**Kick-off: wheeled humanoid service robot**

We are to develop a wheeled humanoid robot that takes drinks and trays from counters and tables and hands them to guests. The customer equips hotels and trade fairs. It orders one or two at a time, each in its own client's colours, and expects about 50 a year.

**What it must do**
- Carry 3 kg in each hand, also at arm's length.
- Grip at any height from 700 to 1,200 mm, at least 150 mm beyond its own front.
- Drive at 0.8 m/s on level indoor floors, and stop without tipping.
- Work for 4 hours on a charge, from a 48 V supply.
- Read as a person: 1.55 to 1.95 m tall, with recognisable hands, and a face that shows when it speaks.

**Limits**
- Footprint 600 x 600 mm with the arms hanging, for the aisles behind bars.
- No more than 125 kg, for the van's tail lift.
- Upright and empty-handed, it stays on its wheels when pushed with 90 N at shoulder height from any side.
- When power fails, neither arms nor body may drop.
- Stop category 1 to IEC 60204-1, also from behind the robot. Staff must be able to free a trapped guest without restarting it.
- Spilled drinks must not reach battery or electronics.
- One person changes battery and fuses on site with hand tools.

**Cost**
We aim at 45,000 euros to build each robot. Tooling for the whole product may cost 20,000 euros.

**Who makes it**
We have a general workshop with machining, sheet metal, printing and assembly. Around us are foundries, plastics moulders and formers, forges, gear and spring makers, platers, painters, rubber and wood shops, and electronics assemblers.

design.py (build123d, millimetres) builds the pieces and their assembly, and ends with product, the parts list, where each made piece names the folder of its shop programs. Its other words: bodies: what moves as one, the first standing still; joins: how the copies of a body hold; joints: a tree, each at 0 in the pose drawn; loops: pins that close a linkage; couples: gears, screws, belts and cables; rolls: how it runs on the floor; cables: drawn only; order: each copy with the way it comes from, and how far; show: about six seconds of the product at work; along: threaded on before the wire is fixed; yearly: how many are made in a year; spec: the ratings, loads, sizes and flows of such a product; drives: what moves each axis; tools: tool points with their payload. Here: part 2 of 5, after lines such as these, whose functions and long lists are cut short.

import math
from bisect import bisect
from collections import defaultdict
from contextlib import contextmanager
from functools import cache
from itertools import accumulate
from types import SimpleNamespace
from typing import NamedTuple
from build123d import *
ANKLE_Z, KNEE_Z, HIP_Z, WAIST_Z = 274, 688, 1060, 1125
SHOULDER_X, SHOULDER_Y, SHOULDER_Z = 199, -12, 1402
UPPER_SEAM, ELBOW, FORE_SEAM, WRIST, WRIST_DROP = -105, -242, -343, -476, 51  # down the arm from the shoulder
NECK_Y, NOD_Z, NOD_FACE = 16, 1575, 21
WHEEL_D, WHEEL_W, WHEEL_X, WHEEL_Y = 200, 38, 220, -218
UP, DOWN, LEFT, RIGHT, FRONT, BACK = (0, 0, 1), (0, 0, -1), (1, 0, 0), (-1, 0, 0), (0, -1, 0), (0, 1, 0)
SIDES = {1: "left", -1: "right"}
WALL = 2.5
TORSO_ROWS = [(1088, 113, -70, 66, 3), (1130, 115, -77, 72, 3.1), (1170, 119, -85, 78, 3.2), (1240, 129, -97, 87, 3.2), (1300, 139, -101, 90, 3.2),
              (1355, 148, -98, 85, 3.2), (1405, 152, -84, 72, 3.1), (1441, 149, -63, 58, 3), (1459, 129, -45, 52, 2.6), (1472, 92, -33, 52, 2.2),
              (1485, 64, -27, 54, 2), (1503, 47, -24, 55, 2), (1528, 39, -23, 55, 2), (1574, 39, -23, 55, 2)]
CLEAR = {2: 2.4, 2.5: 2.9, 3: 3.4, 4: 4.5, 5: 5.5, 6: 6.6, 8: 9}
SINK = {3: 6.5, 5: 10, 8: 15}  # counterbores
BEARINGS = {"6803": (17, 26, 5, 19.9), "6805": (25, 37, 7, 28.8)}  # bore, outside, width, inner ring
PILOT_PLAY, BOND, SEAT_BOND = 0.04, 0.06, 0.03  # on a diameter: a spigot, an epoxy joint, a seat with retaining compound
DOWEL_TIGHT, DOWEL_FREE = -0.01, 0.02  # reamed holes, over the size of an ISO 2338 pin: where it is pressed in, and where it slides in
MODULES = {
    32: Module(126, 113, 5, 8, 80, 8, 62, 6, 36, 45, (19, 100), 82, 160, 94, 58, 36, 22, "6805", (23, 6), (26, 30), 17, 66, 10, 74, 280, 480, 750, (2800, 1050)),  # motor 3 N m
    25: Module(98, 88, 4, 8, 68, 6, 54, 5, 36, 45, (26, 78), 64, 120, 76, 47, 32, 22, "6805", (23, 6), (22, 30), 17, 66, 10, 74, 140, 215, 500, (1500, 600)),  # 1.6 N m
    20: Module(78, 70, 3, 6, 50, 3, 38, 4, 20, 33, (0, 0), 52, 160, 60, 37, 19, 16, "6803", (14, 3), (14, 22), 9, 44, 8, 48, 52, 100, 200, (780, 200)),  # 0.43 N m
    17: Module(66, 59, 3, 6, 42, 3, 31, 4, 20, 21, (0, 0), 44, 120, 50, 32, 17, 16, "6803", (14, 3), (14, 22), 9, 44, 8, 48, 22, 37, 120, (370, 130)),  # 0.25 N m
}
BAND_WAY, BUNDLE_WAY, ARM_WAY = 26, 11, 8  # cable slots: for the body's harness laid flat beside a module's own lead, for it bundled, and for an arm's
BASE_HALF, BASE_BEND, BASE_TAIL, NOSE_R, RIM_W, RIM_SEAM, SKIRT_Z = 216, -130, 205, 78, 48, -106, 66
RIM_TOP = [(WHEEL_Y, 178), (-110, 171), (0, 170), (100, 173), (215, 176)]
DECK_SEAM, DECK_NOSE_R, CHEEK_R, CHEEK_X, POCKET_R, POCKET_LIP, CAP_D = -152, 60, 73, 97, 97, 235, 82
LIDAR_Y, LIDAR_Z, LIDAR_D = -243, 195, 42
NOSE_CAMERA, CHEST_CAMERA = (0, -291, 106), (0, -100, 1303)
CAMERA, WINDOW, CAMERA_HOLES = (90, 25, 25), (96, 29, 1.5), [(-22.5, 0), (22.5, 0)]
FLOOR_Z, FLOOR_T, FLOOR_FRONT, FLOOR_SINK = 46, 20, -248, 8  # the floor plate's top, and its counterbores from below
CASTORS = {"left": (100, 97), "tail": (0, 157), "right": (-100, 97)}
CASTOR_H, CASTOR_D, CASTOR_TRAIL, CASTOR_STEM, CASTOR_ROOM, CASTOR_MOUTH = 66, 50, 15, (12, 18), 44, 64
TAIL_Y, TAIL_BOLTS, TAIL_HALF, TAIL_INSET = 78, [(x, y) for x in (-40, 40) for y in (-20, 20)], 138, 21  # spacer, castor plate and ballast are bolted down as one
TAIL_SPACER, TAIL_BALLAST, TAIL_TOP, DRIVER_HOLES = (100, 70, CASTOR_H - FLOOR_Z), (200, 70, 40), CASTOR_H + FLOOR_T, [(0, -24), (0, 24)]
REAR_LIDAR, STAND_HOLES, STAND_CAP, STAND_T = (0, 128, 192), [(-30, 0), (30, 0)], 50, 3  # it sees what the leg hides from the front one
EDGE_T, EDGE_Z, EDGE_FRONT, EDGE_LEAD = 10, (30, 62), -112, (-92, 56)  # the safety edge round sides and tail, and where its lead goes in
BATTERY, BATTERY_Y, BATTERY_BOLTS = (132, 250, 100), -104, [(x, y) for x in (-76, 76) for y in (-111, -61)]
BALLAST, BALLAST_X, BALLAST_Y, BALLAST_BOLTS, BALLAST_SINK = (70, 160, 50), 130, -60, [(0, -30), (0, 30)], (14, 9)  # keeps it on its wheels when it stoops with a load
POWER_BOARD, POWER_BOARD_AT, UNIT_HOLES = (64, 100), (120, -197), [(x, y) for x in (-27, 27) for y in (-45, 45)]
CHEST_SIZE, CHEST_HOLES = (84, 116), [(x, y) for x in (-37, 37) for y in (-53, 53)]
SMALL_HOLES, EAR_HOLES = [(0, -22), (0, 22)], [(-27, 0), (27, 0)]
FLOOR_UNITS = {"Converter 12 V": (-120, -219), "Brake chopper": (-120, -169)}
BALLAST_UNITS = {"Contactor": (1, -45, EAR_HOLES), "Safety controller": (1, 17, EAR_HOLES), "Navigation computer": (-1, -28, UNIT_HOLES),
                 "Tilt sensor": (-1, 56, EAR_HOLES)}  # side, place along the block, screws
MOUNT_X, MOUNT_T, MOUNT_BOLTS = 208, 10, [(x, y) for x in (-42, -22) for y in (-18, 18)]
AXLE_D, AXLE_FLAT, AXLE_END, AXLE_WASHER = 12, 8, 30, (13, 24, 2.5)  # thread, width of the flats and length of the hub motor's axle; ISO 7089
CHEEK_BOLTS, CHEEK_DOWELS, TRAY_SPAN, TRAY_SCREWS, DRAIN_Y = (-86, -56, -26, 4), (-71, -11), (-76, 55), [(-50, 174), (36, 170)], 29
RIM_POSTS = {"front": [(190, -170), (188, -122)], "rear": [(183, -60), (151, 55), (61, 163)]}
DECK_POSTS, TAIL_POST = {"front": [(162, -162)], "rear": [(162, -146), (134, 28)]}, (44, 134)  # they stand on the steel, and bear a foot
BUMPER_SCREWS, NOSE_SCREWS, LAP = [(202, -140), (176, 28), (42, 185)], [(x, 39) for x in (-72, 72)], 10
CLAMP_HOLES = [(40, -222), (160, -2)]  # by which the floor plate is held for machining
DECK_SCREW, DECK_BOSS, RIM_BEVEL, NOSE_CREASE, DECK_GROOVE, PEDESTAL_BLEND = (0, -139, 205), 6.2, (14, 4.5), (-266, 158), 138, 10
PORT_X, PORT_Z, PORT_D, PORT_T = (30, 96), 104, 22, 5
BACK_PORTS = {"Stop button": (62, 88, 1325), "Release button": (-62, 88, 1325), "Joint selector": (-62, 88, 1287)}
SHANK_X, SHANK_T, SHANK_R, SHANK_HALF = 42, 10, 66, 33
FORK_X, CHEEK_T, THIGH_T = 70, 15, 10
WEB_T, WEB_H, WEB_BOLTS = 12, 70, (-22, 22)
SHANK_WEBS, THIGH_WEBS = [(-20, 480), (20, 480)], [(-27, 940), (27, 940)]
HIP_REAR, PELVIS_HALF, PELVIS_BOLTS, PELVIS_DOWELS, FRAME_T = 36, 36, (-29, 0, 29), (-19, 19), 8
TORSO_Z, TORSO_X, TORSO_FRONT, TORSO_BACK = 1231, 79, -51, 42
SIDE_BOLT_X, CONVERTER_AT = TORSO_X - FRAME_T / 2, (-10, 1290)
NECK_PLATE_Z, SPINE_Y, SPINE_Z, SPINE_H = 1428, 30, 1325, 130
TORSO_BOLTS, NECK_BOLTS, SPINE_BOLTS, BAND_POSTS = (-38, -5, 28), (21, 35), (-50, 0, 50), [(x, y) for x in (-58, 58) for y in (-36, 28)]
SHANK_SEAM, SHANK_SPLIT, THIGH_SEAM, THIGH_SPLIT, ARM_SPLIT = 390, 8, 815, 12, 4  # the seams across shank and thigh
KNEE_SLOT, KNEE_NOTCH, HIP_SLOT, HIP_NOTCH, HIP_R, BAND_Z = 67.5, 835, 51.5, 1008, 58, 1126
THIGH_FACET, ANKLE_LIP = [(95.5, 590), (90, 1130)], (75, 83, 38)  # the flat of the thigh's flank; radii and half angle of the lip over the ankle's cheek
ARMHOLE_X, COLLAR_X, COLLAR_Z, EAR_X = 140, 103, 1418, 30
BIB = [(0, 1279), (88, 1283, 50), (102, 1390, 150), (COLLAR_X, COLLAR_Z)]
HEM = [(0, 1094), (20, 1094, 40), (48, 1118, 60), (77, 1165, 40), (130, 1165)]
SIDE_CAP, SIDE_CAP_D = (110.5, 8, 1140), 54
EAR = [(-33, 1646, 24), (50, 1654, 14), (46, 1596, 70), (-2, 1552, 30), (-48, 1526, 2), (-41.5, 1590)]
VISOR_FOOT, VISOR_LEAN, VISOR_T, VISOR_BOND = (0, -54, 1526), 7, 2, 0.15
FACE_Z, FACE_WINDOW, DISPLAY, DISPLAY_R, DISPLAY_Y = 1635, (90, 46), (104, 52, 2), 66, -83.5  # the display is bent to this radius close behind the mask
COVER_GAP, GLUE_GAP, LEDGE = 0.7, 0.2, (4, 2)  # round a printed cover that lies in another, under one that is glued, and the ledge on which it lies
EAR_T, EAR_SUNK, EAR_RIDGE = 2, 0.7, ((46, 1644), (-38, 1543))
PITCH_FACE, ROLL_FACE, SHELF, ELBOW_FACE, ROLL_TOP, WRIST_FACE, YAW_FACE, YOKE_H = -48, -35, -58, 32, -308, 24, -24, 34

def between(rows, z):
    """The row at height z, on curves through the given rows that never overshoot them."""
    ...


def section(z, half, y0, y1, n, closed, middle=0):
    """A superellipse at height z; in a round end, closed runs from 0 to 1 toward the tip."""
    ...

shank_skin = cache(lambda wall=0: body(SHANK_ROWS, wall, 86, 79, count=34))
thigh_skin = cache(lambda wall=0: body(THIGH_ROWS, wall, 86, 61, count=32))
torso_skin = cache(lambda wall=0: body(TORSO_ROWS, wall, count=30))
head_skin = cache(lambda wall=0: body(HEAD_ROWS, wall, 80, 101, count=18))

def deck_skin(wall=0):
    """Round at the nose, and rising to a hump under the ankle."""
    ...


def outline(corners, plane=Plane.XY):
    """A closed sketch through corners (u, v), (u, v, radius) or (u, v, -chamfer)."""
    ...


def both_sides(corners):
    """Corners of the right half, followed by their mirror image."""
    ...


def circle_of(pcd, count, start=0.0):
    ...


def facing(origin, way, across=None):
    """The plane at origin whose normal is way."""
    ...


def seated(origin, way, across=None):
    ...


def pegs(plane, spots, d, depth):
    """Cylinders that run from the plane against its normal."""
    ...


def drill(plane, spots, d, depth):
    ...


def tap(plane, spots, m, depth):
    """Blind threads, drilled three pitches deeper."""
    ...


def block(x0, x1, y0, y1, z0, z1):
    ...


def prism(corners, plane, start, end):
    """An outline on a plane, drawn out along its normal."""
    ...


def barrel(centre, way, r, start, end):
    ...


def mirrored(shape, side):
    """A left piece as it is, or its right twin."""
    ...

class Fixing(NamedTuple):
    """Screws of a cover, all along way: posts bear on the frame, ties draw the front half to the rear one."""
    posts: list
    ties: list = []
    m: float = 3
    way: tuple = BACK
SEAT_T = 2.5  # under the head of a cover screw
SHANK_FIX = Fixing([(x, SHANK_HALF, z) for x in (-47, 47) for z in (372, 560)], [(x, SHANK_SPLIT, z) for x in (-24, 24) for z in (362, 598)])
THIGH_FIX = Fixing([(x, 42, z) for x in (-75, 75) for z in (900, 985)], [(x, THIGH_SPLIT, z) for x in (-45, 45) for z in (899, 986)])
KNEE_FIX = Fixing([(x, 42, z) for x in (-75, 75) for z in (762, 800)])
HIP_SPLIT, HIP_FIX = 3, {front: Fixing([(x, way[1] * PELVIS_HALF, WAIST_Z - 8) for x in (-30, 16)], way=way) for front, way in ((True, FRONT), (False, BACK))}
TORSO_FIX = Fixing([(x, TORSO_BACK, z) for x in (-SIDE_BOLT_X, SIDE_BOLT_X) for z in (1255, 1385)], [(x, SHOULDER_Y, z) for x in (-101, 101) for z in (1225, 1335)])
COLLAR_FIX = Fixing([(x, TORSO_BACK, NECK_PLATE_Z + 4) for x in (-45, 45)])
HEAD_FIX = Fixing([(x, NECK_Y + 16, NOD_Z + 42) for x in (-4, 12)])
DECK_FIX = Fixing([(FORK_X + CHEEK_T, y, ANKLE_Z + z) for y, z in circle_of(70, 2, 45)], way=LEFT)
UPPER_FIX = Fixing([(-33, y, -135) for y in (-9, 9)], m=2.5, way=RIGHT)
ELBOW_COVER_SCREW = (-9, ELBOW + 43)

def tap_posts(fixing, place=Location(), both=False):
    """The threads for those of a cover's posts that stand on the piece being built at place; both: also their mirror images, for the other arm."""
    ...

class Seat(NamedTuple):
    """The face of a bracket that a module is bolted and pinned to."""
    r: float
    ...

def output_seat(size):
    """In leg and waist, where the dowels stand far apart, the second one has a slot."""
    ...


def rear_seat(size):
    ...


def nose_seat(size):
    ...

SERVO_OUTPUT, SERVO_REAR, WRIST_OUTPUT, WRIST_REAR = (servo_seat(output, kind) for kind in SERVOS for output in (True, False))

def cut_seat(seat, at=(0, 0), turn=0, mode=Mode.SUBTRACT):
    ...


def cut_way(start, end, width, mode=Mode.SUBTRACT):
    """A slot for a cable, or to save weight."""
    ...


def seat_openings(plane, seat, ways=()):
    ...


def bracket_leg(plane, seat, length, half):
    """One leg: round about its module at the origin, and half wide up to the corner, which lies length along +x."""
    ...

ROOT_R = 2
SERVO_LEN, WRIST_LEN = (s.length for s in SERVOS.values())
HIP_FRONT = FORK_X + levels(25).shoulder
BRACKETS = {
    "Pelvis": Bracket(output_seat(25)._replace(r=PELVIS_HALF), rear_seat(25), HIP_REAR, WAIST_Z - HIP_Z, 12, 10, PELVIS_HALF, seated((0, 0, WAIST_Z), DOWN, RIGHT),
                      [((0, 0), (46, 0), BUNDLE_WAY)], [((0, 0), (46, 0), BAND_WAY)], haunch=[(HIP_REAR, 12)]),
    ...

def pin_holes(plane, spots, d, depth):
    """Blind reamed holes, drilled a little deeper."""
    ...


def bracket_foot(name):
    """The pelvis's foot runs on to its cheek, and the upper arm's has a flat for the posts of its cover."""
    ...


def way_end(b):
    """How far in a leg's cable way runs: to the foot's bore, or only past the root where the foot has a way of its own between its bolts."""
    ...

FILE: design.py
def make_bracket(name):
    b = BRACKETS[name]
    back = facing((b.reach + b.t, 0, b.rise), LEFT, DOWN)
    with BuildPart() as part:
        if b.haunch:
            (x0, z0), (x1, z1) = b.haunch[0], b.haunch[-1]
            top = b.rise if x1 < b.reach else z1 + ROOT_R + 1
            stairs = [corner for (x, z), above in zip(b.haunch, [*(z for _, z in b.haunch[1:]), top]) for corner in ((x, z, ROOT_R if x < b.reach else b.root), (x, above))]
            add(prism([(x0 - ROOT_R - 1, 0), (x0 - ROOT_R - 1, z0), *stairs, (b.reach + 1, top), (b.reach + 1, 0)], Plane.XZ, -50, 50))
            extrude(bracket_leg(back, b.leg, b.rise, b.half), -b.reach - b.t, mode=Mode.INTERSECT)
        if b.clear:
            revolve(outline([(-60, b.rise), (-60, b.rise - b.clear), (b.reach, b.rise - b.clear, b.root), (b.reach, b.rise)], Plane.XZ), Axis(back.origin, LEFT),
                    mode=Mode.SUBTRACT)
        extrude(bracket_foot(name), b.foot_t)
        extrude(bracket_leg(back, b.leg, b.rise, b.half), -b.t)
        if name == "Pelvis":
            tap(end := facing((-HIP_FRONT, 0, b.foot_t / 2), RIGHT), [(y, 0) for y in PELVIS_BOLTS], 5, 13)
            pin_holes(end, [(y, 0) for y in PELVIS_DOWELS], 5, 8)
            for fixing in HIP_FIX.values():
                tap_posts(fixing, b.place)
        if b.trim:
            revolve(outline([(b.trim[0], 0), (70, 0), (70, b.trim[1]), (*b.trim, ROOT_R)], Plane.XZ), Axis.Z, mode=Mode.SUBTRACT)
        for face, seat, ways, depth in ((facing((0, 0, 0), DOWN), b.foot, b.foot_ways, b.foot_t), (back, b.leg, b.leg_ways, b.t)):
            extrude(seat_openings(face, seat, ways), -depth, mode=Mode.SUBTRACT)
        if b.haunch:
            extrude(seat_openings(back, None, b.leg_ways), way_end(b) - b.reach - b.t, mode=Mode.SUBTRACT)
        if b.groove:
            extrude(seat_openings(back, None, [((b.groove[0], 0), (b.groove[1], 0), b.leg_ways[0][2])]), -b.groove[2], mode=Mode.SUBTRACT)
        if b.fixing:
            tap_posts(b.fixing, b.place, both=name not in ("Head bracket", "Upper arm bracket"))
        if b.fixing is UPPER_FIX:
            y, z = ELBOW_COVER_SCREW
            for d, depth in ((CLEAR[2], b.reach), (4.8, b.t)):
                drill(back, [(z - ELBOW, y), (z - ELBOW, -y)], d, depth)
    return part.part


def make_pelvis_cheek():
    """Stands on the nose of the hip module, and closes the pelvis to a fork; drawn like a side plate, about the hip's axis."""
    b = BRACKETS["Pelvis"]
    face, top = Plane.XY.offset(b.t), b.rise - b.foot_t / 2
    with BuildPart() as part:
        extrude(bracket_leg(facing((0, 0, 0), UP, BACK), nose_seat(25), b.rise, b.half), b.t)
        extrude(seat_openings(Plane.XY, nose_seat(25)), b.t, mode=Mode.SUBTRACT)
        drill(face, [(y, top) for y in PELVIS_DOWELS], 5 + DOWEL_FREE, b.t)
        for d, depth in ((CLEAR[5], b.t), (SINK[5], 5)):
            drill(face, [(y, top) for y in PELVIS_BOLTS], d, depth)
    return part.part


WRIST_T, WRIST_HALF, WRIST_R = 6, 17, 25
WRIST_CORNER = YAW_FACE + WRIST_LEN + WRIST_T, WRIST_LEN - WRIST_FACE + WRIST_T  # from the pitch axis and from the yaw axis


def wrist_leg(plane, length, way):
    """One leg of the wrist link: round about its module, and tangent from there to the corner, which lies halfway to the other axis."""
    near, far = (way * (WRIST_DROP / 2 + half) for half in (-WRIST_HALF, WRIST_HALF))
    tangent = lambda x, y, turn: circle_of(2 * WRIST_R, 1, math.degrees(math.atan2(y, x) + turn * math.acos(WRIST_R / math.hypot(x, y))))[0]
    with BuildSketch(plane) as sketch:
        Circle(WRIST_R)
        Polygon(*[(length - WRIST_T, far), (length, far), (length, near), tangent(length, near, -way), tangent(length - WRIST_T, far, way)][::-way], align=None)
        with Locations((length - WRIST_T - 0.3, near - way * 15)):
            Rectangle(10, 30, align=(Align.MIN, Align.CENTER), mode=Mode.SUBTRACT)
        cut_seat(WRIST_REAR, turn=90)
    return sketch.sketch


def make_wrist_link(side):
    """Carries the pitch module, whose axis is X, and the yaw module below it."""
    if side < 0:
        return mirrored(make_wrist_link(1), side)
    y, x = WRIST_CORNER
    with BuildPart() as part:
        extrude(wrist_leg(facing((-x, 0, 0), LEFT, BACK), y, -1), WRIST_T)
        extrude(wrist_leg(facing((0, y - WRIST_T, -WRIST_DROP), BACK, RIGHT), x, 1), WRIST_T)
    return part.part


# ---------------------------------------------------------------- Leg and torso frames: side plates are drawn in XY as seen from the left, x toward the back
def side_plate_at(x):
    return seated((x, 0, 0), LEFT, BACK)


def edge_taps(fixing, x, low=0, high=2000):
    for _, y, z in (p for p in fixing.posts if p[0] > 0 and low < p[2] < high):
        tap(facing((y, z, x), LEFT), [(0, 0)], fixing.m, 6.5)


def web_spots(webs):
    return [(y, z + dz) for y, z in webs for dz in WEB_BOLTS]


IDLER_SEAT = Seat(0, BEARINGS["6805"][1] + SEAT_BOND, [], 0)


def make_ankle_cheek(driven):
    """The drive cheek is dowelled to the floor; the idler cheek finds its place on its bearing before it is screwed down."""
    with BuildPart() as part:
        with BuildSketch():
            with Locations((0, ANKLE_Z)):
                Circle(52)
            Polygon((-96, FLOOR_Z), (16, FLOOR_Z), (16, 80), (52, 150), (52, ANKLE_Z), (-52, ANKLE_Z), (-72, 180), (-96, 130), align=None)
            cut_seat(output_seat(32) if driven else IDLER_SEAT, (0, ANKLE_Z), 90)
            if driven:
                cut_way((0, ANKLE_Z), (0, ANKLE_Z - 70), BUNDLE_WAY)
        extrude(amount=CHEEK_T)
        drill(Plane.XY.offset(CHEEK_T), [p[1:] for p in DECK_FIX.posts], DECK_FIX.m, CHEEK_T)
        drill(Plane.XY.offset(CHEEK_T), TRAY_SCREWS, CLEAR[3], CHEEK_T)
        tap(foot := facing((0, FLOOR_Z, CHEEK_T / 2), FRONT), [(y, 0) for y in CHEEK_BOLTS], 8, 22)
        if driven:
            pin_holes(foot, [(y, 0) for y in CHEEK_DOWELS], 6, 12)
    return part.part


def make_shank_plate(driven):
    """The left plate takes the fronts of the ankle and knee modules, the right one their rears."""
    with BuildPart() as part:
        with BuildSketch() as sketch:
            with Locations((0, ANKLE_Z), (0, KNEE_Z)):
                Circle(SHANK_R)
            with Locations((0, (ANKLE_Z + KNEE_Z) / 2)):
                Rectangle(2 * SHANK_HALF, KNEE_Z - ANKLE_Z)
            fillet([v for v in sketch.vertices() if abs(abs(v.X) - SHANK_HALF) < 1e-3], 50)
            for z, way in ((ANKLE_Z, 1), (KNEE_Z, -1)):
                cut_seat(nose_seat(32) if driven else rear_seat(32), (0, z), 90)
                cut_way((0, z + way * 115), (0, z + way * 150), 26)
                if not driven:
                    cut_way((0, z), (0, z + way * 76), BAND_WAY)
            with Locations(*web_spots(SHANK_WEBS)):
                Circle(CLEAR[6] / 2, mode=Mode.SUBTRACT)
        extrude(amount=SHANK_T)
        edge_taps(SHANK_FIX, SHANK_T / 2)
    return part.part


def make_thigh_plate(driven):
    with BuildPart() as part:
        with BuildSketch() as sketch:
            with Locations((0, KNEE_Z)):
                Circle(54)
            with Locations((0, HIP_Z)):
                Circle(42)
            with Locations((0, (KNEE_Z + HIP_Z) / 2)):
                Rectangle(84, HIP_Z - KNEE_Z)
            fillet([v for v in sketch.vertices() if abs(abs(v.X) - 42) < 1e-3 and v.Y < HIP_Z - 50], 50)
            for z, size, way in ((KNEE_Z, 32, 1), (HIP_Z, 25, -1)):
                cut_seat(output_seat(size) if driven else IDLER_SEAT, (0, z), 90)
                if driven:
                    cut_way((0, z), (0, z + way * 50), BUNDLE_WAY)
            cut_way((0, 790), (0, 865), 40)
            with Locations(*web_spots(THIGH_WEBS)):
                Circle(CLEAR[6] / 2, mode=Mode.SUBTRACT)
        extrude(amount=THIGH_T)
        edge_taps(THIGH_FIX, THIGH_T / 2)
        edge_taps(KNEE_FIX, THIGH_T / 2)
    return part.part


LINER_POSTS = (-30, 30)


def make_web(half):
    """Joins the two plates of shank or thigh."""
    with BuildPart() as part:
        with BuildSketch():
            Rectangle(2 * half, WEB_H)
            RectangleRounded(2 * half - 48, WEB_H - 34, 8, mode=Mode.SUBTRACT)
        extrude(amount=WEB_T / 2, both=True)
        for side in (1, -1):
            tap(facing((side * half, 0, 0), (side, 0, 0)), [(z, 0) for z in WEB_BOLTS], 6, 15)
        if half == FORK_X:
            tap(facing((0, -WEB_H / 2, 0), FRONT), [(x, 0) for x in LINER_POSTS], 3, 6.5)
    return part.part


SPEAKER_AT, IMU_AT = (-58, -5), (58, -5)


def make_torso_floor():
    with BuildPart() as part:
        with BuildSketch() as sketch:
            with Locations((0, (TORSO_FRONT + TORSO_BACK) / 2)):
                RectangleRounded(2 * TORSO_X + 4, TORSO_BACK - TORSO_FRONT + 4, 4)
            Circle(rear_seat(25).r + 3)
            fillet(sketch.vertices().filter_by(lambda v: v.Y > TORSO_BACK and 10 < abs(v.X) < 50), 10)
            cut_seat(rear_seat(25), turn=90)
            with Locations(*[(x, y) for x in (-SIDE_BOLT_X, SIDE_BOLT_X) for y in TORSO_BOLTS]):
                Circle(CLEAR[4] / 2, mode=Mode.SUBTRACT)
            with Locations(*BAND_POSTS, *[(x + dx, y + dy) for x, y in (SPEAKER_AT, IMU_AT) for dx, dy in SMALL_HOLES]):
                Circle(CLEAR[3] / 2, mode=Mode.SUBTRACT)
        extrude(amount=FRAME_T)
    return part.part


def torso_side_spots():
    return [(y, NECK_PLATE_Z + FRAME_T / 2) for y in NECK_BOLTS] + [(SPINE_Y + FRAME_T / 2, SPINE_Z + dz) for dz in SPINE_BOLTS]


def make_torso_side():
    """Carries a shoulder, and below it a converter, whose heat it spreads."""
    foot, top = TORSO_Z + FRAME_T, SHOULDER_Z + MODULES[20].d / 2 + 1
    with BuildPart() as part:
        with BuildSketch():
            add(outline([(TORSO_FRONT - 1, foot), (TORSO_BACK, foot), (TORSO_BACK, top, 4), (TORSO_FRONT - 1, top, 39)]))
            cut_seat(rear_seat(20), (SHOULDER_Y, SHOULDER_Z))
            with Locations(CONVERTER_AT), Locations(*[spot[::-1] for spot in SMALL_HOLES]):
                Circle(CLEAR[3] / 2, mode=Mode.SUBTRACT)
            with Locations(*torso_side_spots()):
                Circle(CLEAR[4] / 2, mode=Mode.SUBTRACT)
        extrude(amount=FRAME_T)
        tap(facing((0, foot, FRAME_T / 2), FRONT), [(y, 0) for y in TORSO_BOLTS], 4, 10)
        edge_taps(TORSO_FIX, FRAME_T / 2)
    return part.part


COMPUTER_HOLES = [(x, z) for x in (-48, 48) for z in (-36, 36)]


def make_spine_plate():
    """Carries the vision computer in front and the chest's power board behind."""
    half = TORSO_X - FRAME_T
    with BuildPart() as part:
        with BuildSketch():
            Rectangle(2 * half, SPINE_H)
            RectangleRounded(34, 64, 8, mode=Mode.SUBTRACT)
            with Locations(*COMPUTER_HOLES):
                Circle(CLEAR[3] / 2, mode=Mode.SUBTRACT)
        extrude(amount=FRAME_T)
        tap(Plane.XY.offset(FRAME_T), CHEST_HOLES, 3, 5.5)
        for side in (1, -1):
            tap(facing((side * half, 0, FRAME_T / 2), (side, 0, 0)), [(z, 0) for z in SPINE_BOLTS], 4, 10)
    return part.part


def make_neck_plate():
    half = TORSO_X - FRAME_T
    with BuildPart() as part:
        with BuildSketch():
            add(outline(both_sides([(0, -10), (26, -10, 8), (50, 11, 12), (half, 11), (half, TORSO_BACK), (0, TORSO_BACK)])))
            cut_seat(SERVO_REAR, (0, NECK_Y))
        extrude(amount=FRAME_T)
        for side in (1, -1):
            tap(facing((side * half, 0, FRAME_T / 2), (side, 0, 0)), [(y, 0) for y in NECK_BOLTS], 4, 10)
        tap_posts(COLLAR_FIX, Pos(0, 0, NECK_PLATE_Z))
    return part.part


# ---------------------------------------------------------------- Base frame
def plan(inset, front=-330):
    """The base's outline from above."""
    half = BASE_HALF - inset
    with BuildSketch() as sketch:
        with BuildLine():
            EllipticalCenterArc((0, BASE_BEND), half, BASE_TAIL - BASE_BEND - inset, start_angle=0, arc_size=180)
            Polyline((-half, BASE_BEND), (-half, front), (half, front), (half, BASE_BEND))
        make_face()
    return sketch.sketch


def paired(spots, x=0, y=0):
    """Spots about (x, y), and their mirror images on the right."""
    return [(side * (x + dx), y + dy) for side in (1, -1) for dx, dy in spots]


def outward(x, y):
    """Square to the base's outline, near a place."""
    return Vector(x / BASE_HALF ** 2, max(y - BASE_BEND, 0) / (BASE_TAIL - BASE_BEND) ** 2).normalized()


def floor_holes():
    """The floor plate's holes for screws from below, by their thread."""
    return {8: paired([(0, y) for y in CHEEK_BOLTS], FORK_X + CHEEK_T / 2),
            3: paired(RIM_POSTS["front"] + RIM_POSTS["rear"]) + floor_unit_spots()}


def floor_unit_spots():
    return [(x + along, y) for x, y in FLOOR_UNITS.values() for _, along in SMALL_HOLES]


def make_floor_plate():
    with BuildPart() as part:
        with BuildSketch():
            add(plan(5.5, FLOOR_FRONT))
            for spot in CASTORS.values():
                with Locations(spot):
                    Circle(CASTOR_ROOM, mode=Mode.SUBTRACT)
                cut_way(spot, tuple(Vector(spot) + outward(*spot) * CASTOR_ROOM)[:2], CASTOR_MOUTH)
        extrude(amount=-FLOOR_T)
        for spots, d in ((paired(CLAMP_HOLES), CLEAR[8]), ([(0, DRAIN_Y)], 20), ([(FORK_X + CHEEK_T / 2, y) for y in CHEEK_DOWELS], 6 + DOWEL_FREE)):
            drill(Plane.XY, spots, d, FLOOR_T)
        for m, spots in floor_holes().items():
            drill(Plane.XY, spots, CLEAR[m], FLOOR_T)
            drill(Plane.XY.offset(FLOOR_SINK - FLOOR_T), spots, SINK[m], FLOOR_SINK)
        tap(Plane.XY, paired(BALLAST_BOLTS, BALLAST_X, BALLAST_Y) + [(x, TAIL_Y + y) for x, y in TAIL_BOLTS], 8, 14)
        tap(Plane.XY, paired(MOUNT_BOLTS, MOUNT_X, WHEEL_Y), 6, 12)
        tap(facing((0, BATTERY_Y, 0), UP), BATTERY_BOLTS, 5, 11)
        tap(Plane.XY, paired(BUMPER_SCREWS) + paired(UNIT_HOLES, *POWER_BOARD_AT)[:4], 3, 7)
        tap(facing((0, FLOOR_FRONT, -FLOOR_Z), FRONT), NOSE_SCREWS, 4, 10)
    return part.part


def make_ballast():
    with BuildPart() as part:
        Box(*BALLAST, align=(Align.CENTER, Align.CENTER, Align.MIN))
        drill(Plane.XY.offset(BALLAST[2]), BALLAST_BOLTS, CLEAR[8], BALLAST[2])
        drill(Plane.XY.offset(BALLAST[2]), BALLAST_BOLTS, *BALLAST_SINK)
        tap(Plane.XY.offset(BALLAST[2]), sorted({(x, along + y) for _, along, holes in BALLAST_UNITS.values() for x, y in holes}), 3, 7)
    return part.part


def make_tail_spacer():
    with BuildPart() as part:
        Box(*TAIL_SPACER, align=(Align.CENTER, Align.CENTER, Align.MIN))
        drill(Plane.XY.offset(TAIL_SPACER[2]), TAIL_BOLTS, CLEAR[8], TAIL_SPACER[2])
    return part.part


def make_castor_plate():
    """Roofs the castors' pockets and takes their stems; a post of the rim passes each notch."""
    top = Plane.XY.offset(FLOOR_T)
    with BuildPart() as part:
        with BuildSketch():
            add(plan(TAIL_INSET))
            with Locations((0, TAIL_Y - TAIL_SPACER[1] / 2)):
                Rectangle(2 * TAIL_HALF, BASE_TAIL, align=(Align.CENTER, Align.MIN), mode=Mode.INTERSECT)
            for spot in paired(RIM_POSTS["rear"][-1:]):
                cut_way(spot, tuple(Vector(spot) + outward(*spot) * FLOOR_T)[:2], FLOOR_T)
        extrude(amount=FLOOR_T)
        drill(top, CASTORS.values(), CASTOR_STEM[0], FLOOR_T)
        drill(top, [(x, TAIL_Y + y) for x, y in TAIL_BOLTS], CLEAR[8], FLOOR_T)
        tap(top, [(x, REAR_LIDAR[1] + y) for x, y in STAND_HOLES], 3, 7)
    return part.part


def make_tail_ballast():
    top = Plane.XY.offset(TAIL_BALLAST[2])
    with BuildPart() as part:
        Box(*TAIL_BALLAST, align=(Align.CENTER, Align.CENTER, Align.MIN))
        drill(top, TAIL_BOLTS, CLEAR[8], TAIL_BALLAST[2])
        drill(top, TAIL_BOLTS, *BALLAST_SINK)
        tap(top, DRIVER_HOLES, 4, 7)
    return part.part


def make_lidar_stand():
    """Lifts the rear lidar from the castor plate through the deck, whose collar its cap covers; the lead runs down inside."""
    high, reach = REAR_LIDAR[2] - TAIL_TOP, STAND_HOLES[1][0]
    with BuildPart() as part:
        revolve(outline([(0, 0), (10, 0), (10, high - STAND_T), (STAND_CAP / 2, high - STAND_T), (STAND_CAP / 2, high, 1.5), (0, high)], Plane.XZ), Axis.Z)
        with BuildSketch():
            SlotCenterToCenter(2 * reach, 16)
        extrude(amount=STAND_T)
        add(prism(both_sides([(reach - 5, STAND_T), (9, high - 30)]), Plane.XZ, -2, 2))
        drill(Plane.XY.offset(high), [(0, 0)], 12, high)
        add(slab(facing((0, 0, high - 42), FRONT), 10, 26, 0, 12, 4), mode=Mode.SUBTRACT)
        drill(Plane.XY.offset(high), [spot[::-1] for spot in LIDAR_HOLES], CLEAR[3], STAND_T)
        drill(Plane.XY.offset(STAND_T), STAND_HOLES, CLEAR[3], STAND_T)
    return part.part


AXLE_Z = WHEEL_D / 2 - FLOOR_Z


def make_wheel_mount():
    """A steel angle whose slot takes the flats of the hub motor's axle."""
    with BuildPart() as part:
        extrude(outline([(0, -28), (0, 28), (-52, 28, 8), (-52, -28, 8)]), MOUNT_T)
        drill(Plane.XY.offset(MOUNT_T), MOUNT_BOLTS, CLEAR[6], MOUNT_T)
        with BuildSketch(Plane.YZ):
            add(outline([(-28, 0), (28, 0), (28, AXLE_Z + 20, 20), (-28, AXLE_Z + 20, 20)]))
            cut_way((0, AXLE_Z - AXLE_FLAT / 2), (0, AXLE_Z + AXLE_FLAT / 2), AXLE_D + 0.1)
        extrude(amount=-MOUNT_T)
    return part.part


# ---------------------------------------------------------------- Covers
def bosses(fixing, reach=130):
    """What stays of a cover's room for its posts and ties."""
    r = 4.5 if fixing.m == 3 else 3.8
    return [barrel(p, fixing.way, r, 0, reach) for p in fixing.posts] + [barrel(p, fixing.way, r, -reach, reach) for p in fixing.ties]


def wells(fixing, reach=130):
    well, pilot = (3.1, 1.15) if fixing.m == 3 else (2.5, 0.87)
    holes = [barrel(p, fixing.way, r, start, reach) for p in fixing.posts + fixing.ties for r, start in ((well, SEAT_T), (CLEAR[fixing.m] / 2, 0))]
    return holes + [barrel(p, fixing.way, pilot, -12, 0.5) for p in fixing.ties]


def hollow(room, fixing, *kept):
    """Shells the body being built, and sinks the screws."""
    add(room.cut(*bosses(fixing), *kept), mode=Mode.SUBTRACT)
    add(wells(fixing), mode=Mode.SUBTRACT)


def keep(x=(-400, 400), y=(-400, 400), z=(-900, 1900)):
    add(block(*x, *y, *z), mode=Mode.INTERSECT)


def half_at(split, front):
    return (-400, split) if front else (split, 400)


def camera_at(centre):
    """The outer face of a depth camera's window."""
    return facing(centre, FRONT)


def slab(plane, width, height, start, end, corner=None):
    with BuildSketch(plane.offset(start)) as sketch:
        RectangleRounded(width, height, corner or height / 2 - 3)
    return Solid.extrude(sketch.sketch.face(), plane.z_dir * (end - start))


def camera_pocket(centre):
    """A frame in the cover being built, which holds a depth camera behind its window."""
    plane, floor = camera_at(centre), -WINDOW[2] - 1 - CAMERA[2]
    add(slab(plane, WINDOW[0] + 5, WINDOW[1] + 5, floor - SEAT_T, 1.5))
    add([slab(plane, WINDOW[0] + 0.4, WINDOW[1] + 0.4, -WINDOW[2], 10), slab(plane, CAMERA[0] + 0.6, CAMERA[1] + 0.6, floor, 0)], mode=Mode.SUBTRACT)
    drill(plane, CAMERA_HOLES, CLEAR[3], 40)
    drill(plane, [(0, 0)], 13, 40)


def make_window():
    with BuildPart() as part:
        add(slab(Plane.XY, *WINDOW[:2], 0, WINDOW[2]))
    return part.part


def floor_posts(spots, top):
    return [barrel((*spot, FLOOR_Z), UP, 5, 0, top - FLOOR_Z) for spot in spots]


def along_skin(skin, edges, way, corners, count=7):
    """Strips on a skin, where edges fall on it along way. corners: their section, as (to the left of the edge, out of the skin)."""
    def section_at(edge, t):
        at, out = min(skin.find_intersection_points(Axis(edge @ t, way)), key=lambda hit: hit[0].dot(Vector(way)))
        left = out.cross(edge % t - Vector(way) * ((edge % t).dot(out) / out.dot(Vector(way)))).normalized()
        return Wire.make_polygon([at + left * u + out * v for u, v in corners])
    return [Solid.make_loft([section_at(edge, k / (count - 1)) for k in range(count)]) for edge in edges]


def open_line(corners):
    """An outline as seen from the front, from its first corner to its last."""
    start, end = (Vector(corner[0], 0, corner[1]) for corner in (corners[0], corners[-1]))
    line = Wire(outline(corners, Plane.XZ).edges().sort_by_distance((start + end) / 2)[1:])
    return Edge.make_spline([line @ (k / 60) for k in range(61)][::1 if (line @ 0 - start).length < 1 else -1])


def port_at(x):
    """A place for a button or socket on the tail of the rim."""
    y = BASE_BEND + (BASE_TAIL - BASE_BEND) * math.sqrt(1 - (x / BASE_HALF) ** 2)
    return facing((x, y, PORT_Z), tuple(outward(x, y)), UP).offset(0.3)


def cut_port(plane):
    """A flat seat with a keyed 22 mm hole (IEC 60947-5-1) in the cover being built; the nut lies free behind it."""
    add(pegs(plane, [(0, 0)], 36, PORT_T))
    drill(plane.offset(5), [(0, 0)], 34, 5)
    drill(plane.offset(-PORT_T), [(0, 0)], 35, 8)
    drill(plane, [(0, 0)], PORT_D + 0.4, PORT_T)
    add(plane.location * block(0, PORT_D / 2 + 2, -1.7, 1.7, -PORT_T, 0), mode=Mode.SUBTRACT)


def rim_side(inset):
    """The rim's outline from the side: round about the wheel in front."""
    r, axle = NOSE_R - inset, WHEEL_D / 2
    top = [(y, z - inset) for y, z in RIM_TOP]
    with BuildSketch(Plane.YZ) as sketch:
        with BuildLine():
            Spline(*top, tangents=((1, 0), (1, 0)))
            Polyline(top[-1], (top[-1][0], axle - r), (WHEEL_Y, axle - r))
            ThreePointArc((WHEEL_Y, axle - r), (WHEEL_Y - r, axle), top[0])
        make_face()
    return sketch.sketch


def rim_block(inset, edge):
    with BuildPart() as part:
        extrude(plan(inset), 200)
        extrude(rim_side(inset), 300, both=True, mode=Mode.INTERSECT)
        if edge:
            fillet([e for e in part.edges() if e.bounding_box().min.Z > 25 and e.bounding_box().size.Y > 5 or e.bounding_box().size.Z > 100 and e.center().Y < WHEEL_Y], edge)
    return part.part


def plan_block(inset, z0, z1, front=-330):
    return Solid.extrude(plan(inset, front).face().moved(Pos(0, 0, z0)), (0, 0, z1 - z0))

@cache
def rim_shell():
    """The left half of the silver horseshoe."""
    posts = RIM_POSTS["front"] + RIM_POSTS["rear"]
    webs = [seated((*spot, SKIRT_Z + 2), UP, tuple(outward(*spot))) * block(0, 45, -2, 2, 0, 130) for spot in posts]
    edge = Wire([Edge.make_line((BASE_HALF - RIM_W, -270), (BASE_HALF - RIM_W, BASE_BEND)),
                 Edge.make_ellipse(BASE_HALF - RIM_W, BASE_TAIL - BASE_BEND - RIM_W, Plane((0, BASE_BEND, 0)), 0, 93)])
    (wide, deep), strip = RIM_BEVEL, lambda corners: along_skin(rim_block(0, 0), [edge], DOWN, corners, 36)
    with BuildPart() as part:
        add(rim_block(0, 5))
        add(rim_block(3, 0).cut(plan_block(RIM_W - 3, 0, 200), *floor_posts(posts, 200), *webs).cut(*strip([(0, -deep - 3), (-wide - 6, -1), (0, -1)])),
            mode=Mode.SUBTRACT)
        add([plan_block(RIM_W, 0, 200), plan_block(RIM_W - 4, 0, 128, -250), block(-300, 0, -400, 400, 0, 200), block(0, 300, -250, 400, 0, FLOOR_Z),
             block(0, 300, -400, 0, 0, 34)], mode=Mode.SUBTRACT)
        add(block(0, 300, -160, 400, 0, SKIRT_Z).cut(plan_block(6, -1, 100)), mode=Mode.SUBTRACT)
        add(prism([(WHEEL_Y - 14, 0), (WHEEL_Y + 14, 0), (WHEEL_Y + 14, WHEEL_D / 2 + 14, 13), (WHEEL_Y - 14, WHEEL_D / 2 + 14, 13)], Plane.YZ, MOUNT_X, WHEEL_X),
            mode=Mode.SUBTRACT)
        add(strip([(wide / 4, -1.25 * deep), (-1.25 * wide, deep / 4), (wide / 4, deep / 4)]), mode=Mode.SUBTRACT)
        for x in PORT_X:
            cut_port(port_at(x))
        drill(facing((0, 0, FLOOR_Z), DOWN), [(x, -y) for x, y in posts], 2.3, 10)
    return part.part


@cache
def make_rim(front, side):
    if side < 0:
        return mirrored(make_rim(front, 1), side)
    with BuildPart() as part:
        add(rim_shell())
        keep(y=half_at(RIM_SEAM - 0.3 if front else RIM_SEAM + 0.3, front))
    return part.part


@cache
def make_bumper(side):
    if side < 0:
        return mirrored(make_bumper(1), side)
    with BuildPart() as part:
        add(plan_block(2, FLOOR_Z - FLOOR_T, SKIRT_Z - 0.5))
        add([plan_block(5, 0, FLOOR_Z), plan_block(5, FLOOR_Z + SEAT_T, 100), plan_block(19.5, 0, 100)], mode=Mode.SUBTRACT)
        keep(x=(0.2, 300), y=(-159, 300))
        drill(Plane.XY.offset(SKIRT_Z), CASTORS.values(), 2 * CASTOR_ROOM - 20, SKIRT_Z)
        drill(Plane.XY.offset(FLOOR_Z + SEAT_T), BUMPER_SCREWS, CLEAR[3], SEAT_T)
        drill(Plane.YZ.offset(BASE_HALF), [EDGE_LEAD], 8, 10)
    return part.part


def make_safety_edge():
    """A hollow rubber strip that closes a contact when it is pressed; drawn solid, as it lies on the bumpers."""
    with BuildPart() as part:
        add(plan_block(2 - EDGE_T, *EDGE_Z))
        fillet([e for e in part.edges() if e.geom_type == GeomType.ELLIPSE], 0.8 * EDGE_T)
        add(plan_block(2, 0, 100), mode=Mode.SUBTRACT)
        keep(y=(EDGE_FRONT, 300))
    return part.part


def pedestal(inset):
    """The black foot with the two cheeks of the ankle."""
    r, x = CHEEK_R - inset, CHEEK_X - inset
    tangent = lambda a: (r * math.cos(math.radians(a)), ANKLE_Z + r * math.sin(math.radians(a)))
    with BuildPart() as part:
        with BuildSketch(Plane.YZ) as sketch:
            with BuildLine():
                ThreePointArc(tangent(8), tangent(75), tangent(140))
                Polyline(tangent(140), (-124 + inset, 240 - inset / 2), (-142 + inset, 140), (r / math.cos(math.radians(8)) + 19, 140), tangent(8))
            make_face()
            fillet(sketch.vertices().sort_by_distance((-124, 240, 0))[0], 22 - inset)
        extrude(amount=x, both=True)
        fillet([e for e in part.edges() if abs(e.center().X) > x - 1 and e.center().Z > 141], 15 - inset)
    return part.part


def plinth(inset):
    with BuildPart() as part:
        for z, y, width, depth, corner in ((135, 4, 104, 84, 8), (LIDAR_Z - inset, 0, 54, 50, 20)):
            with BuildSketch(Plane.XY.offset(z)):
                with Locations((0, LIDAR_Y + y)):
                    RectangleRounded(width - 2 * inset, depth - 2 * inset, corner - inset)
        loft()
    return part.part


LIDAR_HOLES = [(-14, 0), (14, 0)]


def deck_outside():
    y, z = NOSE_CREASE
    return deck_skin() + prism([(y + 30, z + 1.5), (y, z, 8), (y - 22, z - 40), (y, z - 40)], Plane.YZ, -175, 175)


@cache
def deck_shell():
    """The black deck with its nose and its hump. A skirt along its edge carries it between the posts, and sheds what runs into the seam."""
    with BuildPart() as part:
        add([deck_outside(), pedestal(0)])
        fillet([e for e in part.edges().filter_by(GeomType.BSPLINE) if abs(e.center().X) < CHEEK_X + 1 and -140 < e.center().Y < 100 and 165 < e.center().Z
                and e.bounding_box().max.Z < 215], PEDESTAL_BLEND)
        add(plinth(0))
        add(plan_block(RIM_W + 0.4, 50, 400), mode=Mode.INTERSECT)
        add(deck_skin(3).cut(*floor_posts(paired(DECK_POSTS["front"] + DECK_POSTS["rear"] + [TAIL_POST]), 260), block(-200, 200, -300, -200, 0, 53),
                             plan_block(0, 128, 260).cut(plan_block(RIM_W + 3.4, 0, 300))), mode=Mode.SUBTRACT)
        add([plinth(3), pedestal(3), block(-200, 200, FLOOR_FRONT, 300, 0, 120)], mode=Mode.SUBTRACT)
    return part.part


def make_front_deck():
    """The lid over battery and fuses; its rear edge laps under the rear deck."""
    lap = both_sides([(152, DECK_SEAM - 1), (152, DECK_SEAM + LAP), (12, DECK_SEAM + LAP), (6, DECK_SCREW[1] + 5)])
    edge = block(-154, 154, DECK_SEAM - 6, DECK_SEAM - 0.2, 130, 300)
    seam = (deck_skin(3.8) & edge).cut(deck_skin(6.5)).faces().sort_by(Axis.Y)[-1]
    with BuildPart() as part:
        add(deck_shell())
        keep(y=half_at(DECK_SEAM - 0.2, True))
        add(floor_posts(paired(DECK_POSTS["front"]), 120) + [block(x - 8, x + 8, FLOOR_FRONT - 4, FLOOR_FRONT, z - 6, 52) for x, z in NOSE_SCREWS])
        add((deck_skin(2) & edge).cut(deck_skin(7.5)))
        add([Solid.extrude(seam, (0, 2 * LAP, 0)) & prism(lap, Plane.XY, 130, 300), barrel(DECK_SCREW, DOWN, 4, DECK_BOSS, 15)])
        drill(facing(DECK_SCREW, UP), [(0, 0)], 2.3, 15)
        drill(facing((0, FLOOR_FRONT - 4, 0), FRONT), NOSE_SCREWS, CLEAR[4], 4)
        camera_pocket(NOSE_CAMERA)
        add([block(x - 0.6, x + 0.6, -320, DECK_SEAM, 80, 300).cut(deck_outside().moved(Pos(0, 0.8, -0.8))) for x in (-DECK_GROOVE, DECK_GROOVE)], mode=Mode.SUBTRACT)
        drill(facing((0, LIDAR_Y, LIDAR_Z), UP), LIDAR_HOLES, CLEAR[3], 3)
        drill(facing((0, LIDAR_Y, LIDAR_Z), UP), [(0, 0)], 10, 3)
    return part.part


def pocket_side(grown):
    low, lip, r = ANKLE_Z - POCKET_R - grown, POCKET_LIP - grown, POCKET_R + grown
    return [(-180, lip), (-108 - grown / 2, lip, 12 - grown), (-42 - grown / 2, low, r), (r, low, 80 + grown), (r, 420), (-180, 420)]


def ankle_pocket(grown):
    """The room in which the shank leans."""
    with BuildPart() as part:
        extrude(outline(pocket_side(grown), Plane.YZ), FORK_X - 0.5 + 2 * grown, both=True)
        fillet([e for e in part.edges() if abs(e.center().X) > 60 and e.center().Z < 400 and e.center().Y > -179], 13 + 2 * grown)
    return part.part


def make_ankle_tray():
    """The floor of that room, between the cheeks of the frame. Its ends lap under the deck, and a pipe drains it through the floor plate."""
    (y0, y1), low, drain = TRAY_SPAN, ANKLE_Z - POCKET_R, (0, DRAIN_Y, FLOOR_Z + 1)
    with BuildPart() as part:
        extrude(outline(pocket_side(2 * WALL), Plane.YZ), FORK_X, both=True)
        add([block(-FORK_X, FORK_X, y - 3.5, y + 3.5, z - 3.5, z + 25) for y, z in TRAY_SCREWS] + [barrel(drain, UP, 5, 0, low - FLOOR_Z)])
        add([prism(pocket_side(0), Plane.YZ, -80, 80), prism(pocket_side(WALL + 0.4), Plane.YZ, -80, 80).cut(block(-90, 90, y0 + 0.4, y1 - 0.4, 0, 500))],
            mode=Mode.SUBTRACT)
        keep(y=(y0 - LAP, y1 + LAP))
        add([barrel(drain, UP, 3.2, 0, low), block(-2.5, 2.5, 0, DRAIN_Y, low - 2, low + 5)], mode=Mode.SUBTRACT)
        add([barrel((side * FORK_X, *spot), (side, 0, 0), 1.15, -12, 0) for side in SIDES for spot in TRAY_SCREWS], mode=Mode.SUBTRACT)
    return part.part


@cache
def make_rear_deck(side):
    if side < 0:
        return mirrored(make_rear_deck(1), side)
    centre = (CHEEK_X, 0, ANKLE_Z)
    with BuildPart() as part:
        add([deck_shell(), barrel(DECK_SCREW, DOWN, 4.5, 0, DECK_BOSS)])
        keep(x=(0.2, 300), y=half_at(DECK_SEAM + 0.2, False))
        add((ankle_pocket(WALL) & pedestal(1.5)).cut(block(-200, 200, *TRAY_SPAN, 0, 400), block(-200, 0.2, -200, 200, 0, 400)))
        add(ankle_pocket(0), mode=Mode.SUBTRACT)
        add([barrel(centre, LEFT, CAP_D / 2 + 3, -5, -1)] + [barrel(p, LEFT, 4.5, 0, 8) for p in DECK_FIX.posts] + floor_posts(DECK_POSTS["rear"], 120))
        add([barrel((*TAIL_POST, TAIL_TOP), UP, 5, 0, 120 - TAIL_TOP), barrel(REAR_LIDAR, DOWN, STAND_CAP / 2 - 1, STAND_T + 1, 26) & block(0.2, 50, 0, 300, 0, 300)])
        add(barrel(REAR_LIDAR, DOWN, STAND_CAP / 2 - 4, 0, 30), mode=Mode.SUBTRACT)
        add([barrel(centre, LEFT, CAP_D / 2 + 0.2, -2, 1), *wells(DECK_FIX), barrel(DECK_SCREW, UP, 3.2, 0, 8), barrel(DECK_SCREW, UP, CLEAR[3] / 2, -8, 0)],
            mode=Mode.SUBTRACT)
    return part.part


def make_cap(d, high, recess=0):
    """A round cap with a crowned face, or with a raised rim round a recess."""
    r = d / 2
    face = [(r - 3.5, high), (r - 6, high - recess), (0, high - recess)] if recess else [(r / 2, high + 0.8, d), (0, high + 0.8)]
    with BuildPart() as part:
        revolve(outline([(0, 0), (r, 0), (r, high, 1.2), *face], Plane.XZ), Axis.Z)
    return part.part


def make_wheel_cap():
    """A crowned disc, which bears on the hub with its boss, its rim and eight ribs."""
    with BuildPart() as part:
        revolve(outline([(2.25, 0), (12, 0), (12, 3.8), (40, 3.8, 150), (73, 1.1), (73, 0), (76, 0), (76, 3, 1.5), (40, 6, 150), (4.2, 6), (4.2, 3), (2.25, 3)],
                        Plane.XZ), Axis.Z)
        with PolarLocations(0, 8):
            add(prism([(11, 0), (74, 0), (74, 2), (40, 4.8), (11, 4.8)], Plane.XZ, -1, 1))
    return part.part


@cache
def shank_shell():
    inner, outer, angle = ANKLE_LIP
    with BuildPart() as part:
        add(shank_skin())
        revolve(outline(both_sides([(FORK_X - 1, inner), (FORK_X - 1, outer - 4), (FORK_X - 9, outer + 2)]), Plane(Pos(0, 0, ANKLE_Z) * Rot(90 - angle, 0, 0))),
                Axis((0, 0, ANKLE_Z), LEFT), 2 * angle)
        hollow(shank_skin(WALL), SHANK_FIX)
        add([barrel((0, 0, z), LEFT, MODULES[32].flange_d / 2 + 2, -80, 80) for z in (ANKLE_Z, KNEE_Z)], mode=Mode.SUBTRACT)
    return part.part


def make_shank_shell(front, upper):
    with BuildPart() as part:
        add(shank_shell())
        keep(y=half_at(SHANK_SPLIT, front), z=(SHANK_SEAM, 900) if upper else (0, SHANK_SEAM))
    return part.part


def knee_slot(grown=0):
    """The room of the shank: a notch in front, and a roof that rises toward the back for folding."""
    x, roof = KNEE_SLOT + grown, KNEE_NOTCH + grown
    arch = both_sides([(0, 590), (x, 590), (x, roof, 14 + grown), (0, roof)])
    return [prism(arch, Plane.XZ, -120, 120), Solid.extrude(outline(arch, Plane.XZ.offset(-10)).face(), (0, 100, 75))]


def between_facets(wall=0):
    return thigh_skin(wall) & prism(both_sides([(x - wall, z) for x, z in THIGH_FACET]), Plane.XZ, -120, 120)


@cache
def thigh_shell():
    notch = lambda z, grown=0: both_sides([(0, z - grown), (HIP_SLOT + grown, z - grown, 14 + grown), (HIP_SLOT + grown, 1140), (0, 1140)])
    notches = lambda grown: [prism(notch(HIP_NOTCH, grown), Plane.XZ, 0, 100),
                             Solid.extrude(outline(notch(HIP_NOTCH + 4, grown), Plane.XZ.offset(48 - grown / 2)).face(), (0, -30, -30)),
                             prism(notch(HIP_NOTCH + 16, grown), Plane.XZ, -100, 0 if grown == 0 else -THIGH_SPLIT - 8)]
    brow = open_line([(-KNEE_SLOT, THIGH_SEAM), (-KNEE_SLOT, KNEE_NOTCH, 14), (KNEE_SLOT, KNEE_NOTCH, 14), (KNEE_SLOT, THIGH_SEAM)])
    with BuildPart() as part:
        add(between_facets())
        hollow(between_facets(WALL), Fixing(THIGH_FIX.posts + KNEE_FIX.posts, THIGH_FIX.ties), *notches(WALL))
        add([*knee_slot(), *notches(0)], mode=Mode.SUBTRACT)
        add(along_skin(thigh_skin(), [brow], BACK, [(-1, -1.8), (6.5, 0.5), (-1, 0.5)], 31), mode=Mode.SUBTRACT)
        add([barrel((0, 0, HIP_Z), LEFT, r, -x, x) for r, x in ((HIP_R + 1.5, HIP_SLOT), (MODULES[25].d / 2 + 2, HIP_SLOT + 3))], mode=Mode.SUBTRACT)
    return part.part


def make_thigh_shell(front):
    with BuildPart() as part:
        add(thigh_shell())
        keep(y=half_at(THIGH_SPLIT, front), z=(THIGH_SEAM, 1200))
    return part.part


def make_knee_cheek(side):
    with BuildPart() as part:
        add(thigh_shell())
        keep(x=sorted((0, side * 200)), z=(0, THIGH_SEAM))
    return part.part


def make_knee_liner():
    y, z = THIGH_WEBS[0][0], THIGH_WEBS[0][1] - WEB_H / 2
    posts = Fixing([(x, y, z) for x in LINER_POSTS], way=DOWN)
    with BuildPart() as part:
        add(knee_slot(2))
        add(thigh_skin(WALL + 0.6), mode=Mode.INTERSECT)
        add(bosses(posts, z - KNEE_NOTCH - 1))
        add([*knee_slot(), barrel((0, 0, KNEE_Z), LEFT, SHANK_R + 2, -80, 80), block(-80, 80, -100, 100, 500, KNEE_Z + 10)], mode=Mode.SUBTRACT)
        add(wells(posts), mode=Mode.SUBTRACT)
    return part.part


def keyhole(plane, r, neck):
    """A barrel's outline with the neck that leaves it."""
    with BuildSketch(plane) as sketch:
        Circle(r)
        Polygon(*neck, align=None)
        fillet([v for v in sketch.vertices() if abs(math.hypot(v.X, v.Y) - r) < 1e-3 and (v.X,
                v.Y) not in neck and len([e for e in sketch.edges().filter_by(GeomType.LINE) if e.distance_to(v) < 1e-4]) == 1], 8)
    return sketch.sketch


@cache
def hip_shell():
    x, top = HIP_SLOT - 1.5, BAND_Z - 2 - HIP_Z
    neck = lambda half, z: [(-half, 0), (half, 0), (half, z), (-half, z)]
    with BuildPart() as room:
        extrude(keyhole(facing((0, 0, HIP_Z), LEFT), HIP_R - WALL, neck(42 - WALL, top + 1)), x - WALL, both=True)
    with BuildPart() as part:
        extrude(keyhole(facing((0, 0, HIP_Z), LEFT), HIP_R, neck(42, top)), x, both=True)
        fillet([e for e in part.edges() if abs(e.center().X) > x - 1 and e.center().Z < HIP_Z + top - 1], 3)
        hollow(room.part, HIP_FIX[True], *bosses(HIP_FIX[False]))
        add(wells(HIP_FIX[False]), mode=Mode.SUBTRACT)
        add(barrel((0, 0, HIP_Z), LEFT, MODULES[25].d / 2 + 1, -60, 60), mode=Mode.SUBTRACT)
    return part.part


def make_hip_cover(front):
    with BuildPart() as part:
        add(hip_shell())
        keep(y=half_at(HIP_SPLIT, front))
    return part.part


def band_outline(z, inset):
    _, half, y0, y1, n = between(TORSO_ROWS, z)
    return section(z, half - inset, y0 + inset, y1 - inset, n, 0)


def make_waist_band():
    inset, top, flat = WALL + 1, HEM[-1][1] + 12, SIDE_CAP[0] - 3.5
    with BuildPart() as part:
        add(Solid.make_loft([band_outline(BAND_Z, inset + 1), band_outline(top, inset)]) & block(-flat, flat, -200, 200, 0, 2000))
        add(Solid.make_loft([band_outline(BAND_Z + WALL, inset + 1 + WALL), band_outline(top + 1, inset + WALL)]) & block(WALL - flat, flat - WALL, -200, 200, 0,
                2000), mode=Mode.SUBTRACT)
        add(pegs(Plane.XY.offset(TORSO_Z), BAND_POSTS, 9, TORSO_Z - BAND_Z - 1))
        drill(Plane.XY.offset(TORSO_Z), BAND_POSTS, 2.3, 12)
        drill(Plane.XY.offset(BAND_Z + WALL + 1), [(0, 0)], 108, 5)
    return part.part


SOCKET_SCREWS = [(-28, 1345), (8, 1345)]


@cache
def torso_outside():
    return torso_skin() & block(-ARMHOLE_X, ARMHOLE_X, -200, 200, 0, 2000)


@cache
def torso_shell():
    x, (cap_x, cap_y, cap_z) = ARMHOLE_X - WALL, SIDE_CAP
    pads = [barrel((side * cap_x, cap_y, cap_z), (side, 0, 0), SIDE_CAP_D / 2 + 3, -WALL, 20) for side in SIDES]
    pads += [barrel((side * x, *spot), (side, 0, 0), 4, -7.5, 5) for side in SIDES for spot in SOCKET_SCREWS]
    with BuildPart() as part:
        add(torso_outside())
        hollow(torso_skin(WALL) & block(-x, x, -200, 200, 0, 2000), Fixing(TORSO_FIX.posts + COLLAR_FIX.posts, TORSO_FIX.ties), *pads)
        add(prism(both_sides([*HEM, (130, 1000), (0, 1000)]), Plane.YZ, -150, 150), mode=Mode.SUBTRACT)
        for side in SIDES:
            add([barrel((side * cap_x, cap_y, cap_z), (side, 0, 0), SIDE_CAP_D / 2 + 0.2, 0, 20),
                 barrel((side * x, SHOULDER_Y, SHOULDER_Z), (side, 0, 0), MODULES[20].d / 2 + 0.7, -30, 10),
                 *(barrel((side * ARMHOLE_X, *spot), (side, 0, 0), 0.87, -9, 1) for spot in SOCKET_SCREWS)], mode=Mode.SUBTRACT)
    return part.part


def bib(grown=0):
    with BuildSketch(Plane.XZ.offset(30)) as sketch:
        add(outline(both_sides([*BIB[:-1], (COLLAR_X, COLLAR_Z + 20), (0, COLLAR_Z + 20)])))
        if grown:
            offset(amount=grown, kind=Kind.INTERSECTION)
    return Solid.extrude(sketch.sketch.face(), (0, -100, 0)) & block(-200, 200, -200, 0, 0, COLLAR_Z)


def collar(gap=0):
    return block(gap - COLLAR_X, COLLAR_X - gap, -200, 200, COLLAR_Z + gap, 1700)


def back_port(piece):
    return facing(BACK_PORTS[piece], BACK, UP)


def make_torso_shell(front):
    lip = open_line(both_sides(BIB[:0:-1]))
    with BuildPart() as part:
        add(torso_shell())
        keep(y=half_at(SHOULDER_Y, front))
        if front:
            add(along_skin(torso_skin(), [lip], BACK, [(-2, -0.6), (2.5, 1.6), (9, -0.6)], 41))
            add((torso_skin(WALL - 1) & bib(LEDGE[0]).cut(bib(-COVER_GAP - LEDGE[0]))).cut(torso_skin(WALL + GLUE_GAP + LEDGE[1])))
            add(bib().cut(torso_skin(WALL + GLUE_GAP)), mode=Mode.SUBTRACT)
        add(collar(), mode=Mode.SUBTRACT)
        if not front:
            for piece in BACK_PORTS:
                cut_port(back_port(piece))
            add([slab(facing((0, 60, z), BACK), 90, 4, 0, 50, 1.9) for z in (*range(1244, 1277, 8), *range(1362, 1395, 8))], mode=Mode.SUBTRACT)  # vents
    return part.part


def make_chest_panel():
    with BuildPart() as part:
        add(torso_shell())
        add(bib(-COVER_GAP), mode=Mode.INTERSECT)
        for out, up, wider, higher in ((-3, 6.5, 12, 17), (4, 0.5, 3.5, 4.5)):  # the brow over the window
            with BuildSketch(camera_at(CHEST_CAMERA).offset(out)):
                with Locations((0, up)):
                    RectangleRounded(WINDOW[0] + wider, WINDOW[1] + higher, (WINDOW[1] + higher) / 2 - 3)
        loft()
        camera_pocket(CHEST_CAMERA)
    return part.part


def make_neck_sleeve():
    with BuildPart() as part:
        add(torso_shell())
        add(collar(COVER_GAP), mode=Mode.INTERSECT)
    return part.part


@cache
def make_shoulder_socket(side):
    if side < 0:
        return mirrored(make_shoulder_socket(1), side)
    axis, r, high = facing((ARMHOLE_X, SHOULDER_Y, SHOULDER_Z), LEFT), MODULES[20].d / 2 + 0.5, SHOULDER_X + PITCH_FACE - 2.3 - ARMHOLE_X
    with BuildPart() as part:
        extrude(torso_outside().faces().filter_by(GeomType.PLANE).sort_by(Axis.X)[-1], WALL, dir=LEFT)
        add(Solid.make_cone(r + 6, r + 1.5, high, axis))
        drill(axis.offset(high - 1.3), [(0, 0)], 2 * r, high)
        drill(axis.offset(high), [(0, 0)], MODULES[20].flange_d + 4, high)
        drill(Plane.YZ.offset(ARMHOLE_X + WALL), SOCKET_SCREWS, CLEAR[2], WALL)
    return part.part


VISOR = Plane(VISOR_FOOT, x_dir=LEFT, z_dir=(0, -math.cos(math.radians(VISOR_LEAN)), math.sin(math.radians(VISOR_LEAN))))
FACE_Y, FACE_HOLES, CARRIER_T = -52, [(0, -32), (0, 32)], 2


def face_side(start=-VISOR_BOND):
    return VISOR.location * block(-150, 150, -30, 270, start, 150)


def make_visor():
    """Drawn on its rim, as it is formed."""
    with BuildPart() as part:
        add(VISOR.to_local_coords(head_skin()))
        add(VISOR.to_local_coords(head_skin(VISOR_T)), mode=Mode.SUBTRACT)
        keep(z=(0, 200))
    return part.part


def ear_patch(side, grown=0):
    with BuildSketch(Plane.YZ.offset(side * (EAR_X - grown))) as sketch:
        add(outline(EAR))
        if grown:
            offset(amount=grown)
    return Solid.extrude(sketch.sketch.face(), (side * 70, 0, 0))


def ear_slot():
    """The microphones listen here, on both sides."""
    with BuildSketch(Plane.YZ.offset(-100)) as sketch:
        with Locations((-6, 1622)):
            SlotOverall(50, 3.5, rotation=49)
    return Solid.extrude(sketch.sketch.face(), (200, 0, 0)).cut(block(-50, 50, -100, 100, 1500, 1700))


def make_head_shell():
    """Closed in front by a bulkhead, which carries the face; a beam from there to the back straddles the head bracket."""
    seat, half = NOD_Z + BRACKETS["Head bracket"].rise, BRACKETS["Head bracket"].half + 0.3
    beam = prism([(-100, seat), (-25, seat), (-8, seat - 16), (NECK_Y - half, seat - 16), (NECK_Y - half, seat), (NECK_Y + half, seat), (NECK_Y + half, seat - 16),
                  (40, seat - 16), (57, seat), (130, seat), (130, seat + 10), (-100, seat + 10)], Plane.YZ, 17.5, 29)
    with BuildPart() as throat:
        for z, length in ((1515, 145), (1580, 104)):
            with BuildSketch(Plane.XY.offset(z)):
                with Locations((0, NECK_Y)):
                    SlotOverall(length, 81, rotation=90)
        loft()
    face = facing((0, FACE_Y, FACE_Z), FRONT)
    with BuildPart() as part:
        add(head_skin())
        hollow(head_skin(WALL), HEAD_FIX, face_side(-2), beam)
        add([face_side(), throat.part, ear_slot(), *(ear_patch(side, COVER_GAP).cut(head_skin(EAR_SUNK + GLUE_GAP)) for side in SIDES)], mode=Mode.SUBTRACT)
        add(pegs(face, FACE_HOLES, 8, 17))
        drill(face, FACE_HOLES, 1.75, 10)
        drill(face, [(0, 0)], 24, 20)
    return part.part


@cache
def make_ear_trim(side):
    if side < 0:
        return mirrored(make_ear_trim(1), side)
    with BuildPart() as part:
        add([skin := head_skin(EAR_SUNK - EAR_T), *along_skin(skin, [Edge.make_line(*((0, *end) for end in EAR_RIDGE))], RIGHT, [(-8, -1), (0, 1), (8, -1)], 13)])
        add(ear_patch(1), mode=Mode.INTERSECT)
        add([head_skin(EAR_SUNK), ear_slot()], mode=Mode.SUBTRACT)
    return part.part


def make_face_mask():
    """The black face behind the visor, with one window for the display."""
    with BuildPart() as part:
        add(head_skin(WALL) & face_side())
        add([head_skin(WALL + 2), slab(facing((0, FACE_Y, FACE_Z), FRONT), *FACE_WINDOW, 0, 50, 6)], mode=Mode.SUBTRACT)
    return part.part


def display_curve(depth):
    """All that lies so deep behind the display's face, over its height."""
    return barrel((0, DISPLAY_Y + DISPLAY_R, FACE_Z), UP, DISPLAY_R - depth, -DISPLAY[1] / 2, DISPLAY[1] / 2)


def make_face_display():
    with BuildPart() as part:
        add(display_curve(0).cut(display_curve(DISPLAY[2])))
        keep(x=(-DISPLAY[0] / 2, DISPLAY[0] / 2), y=(-100, FACE_Y))
    return part.part
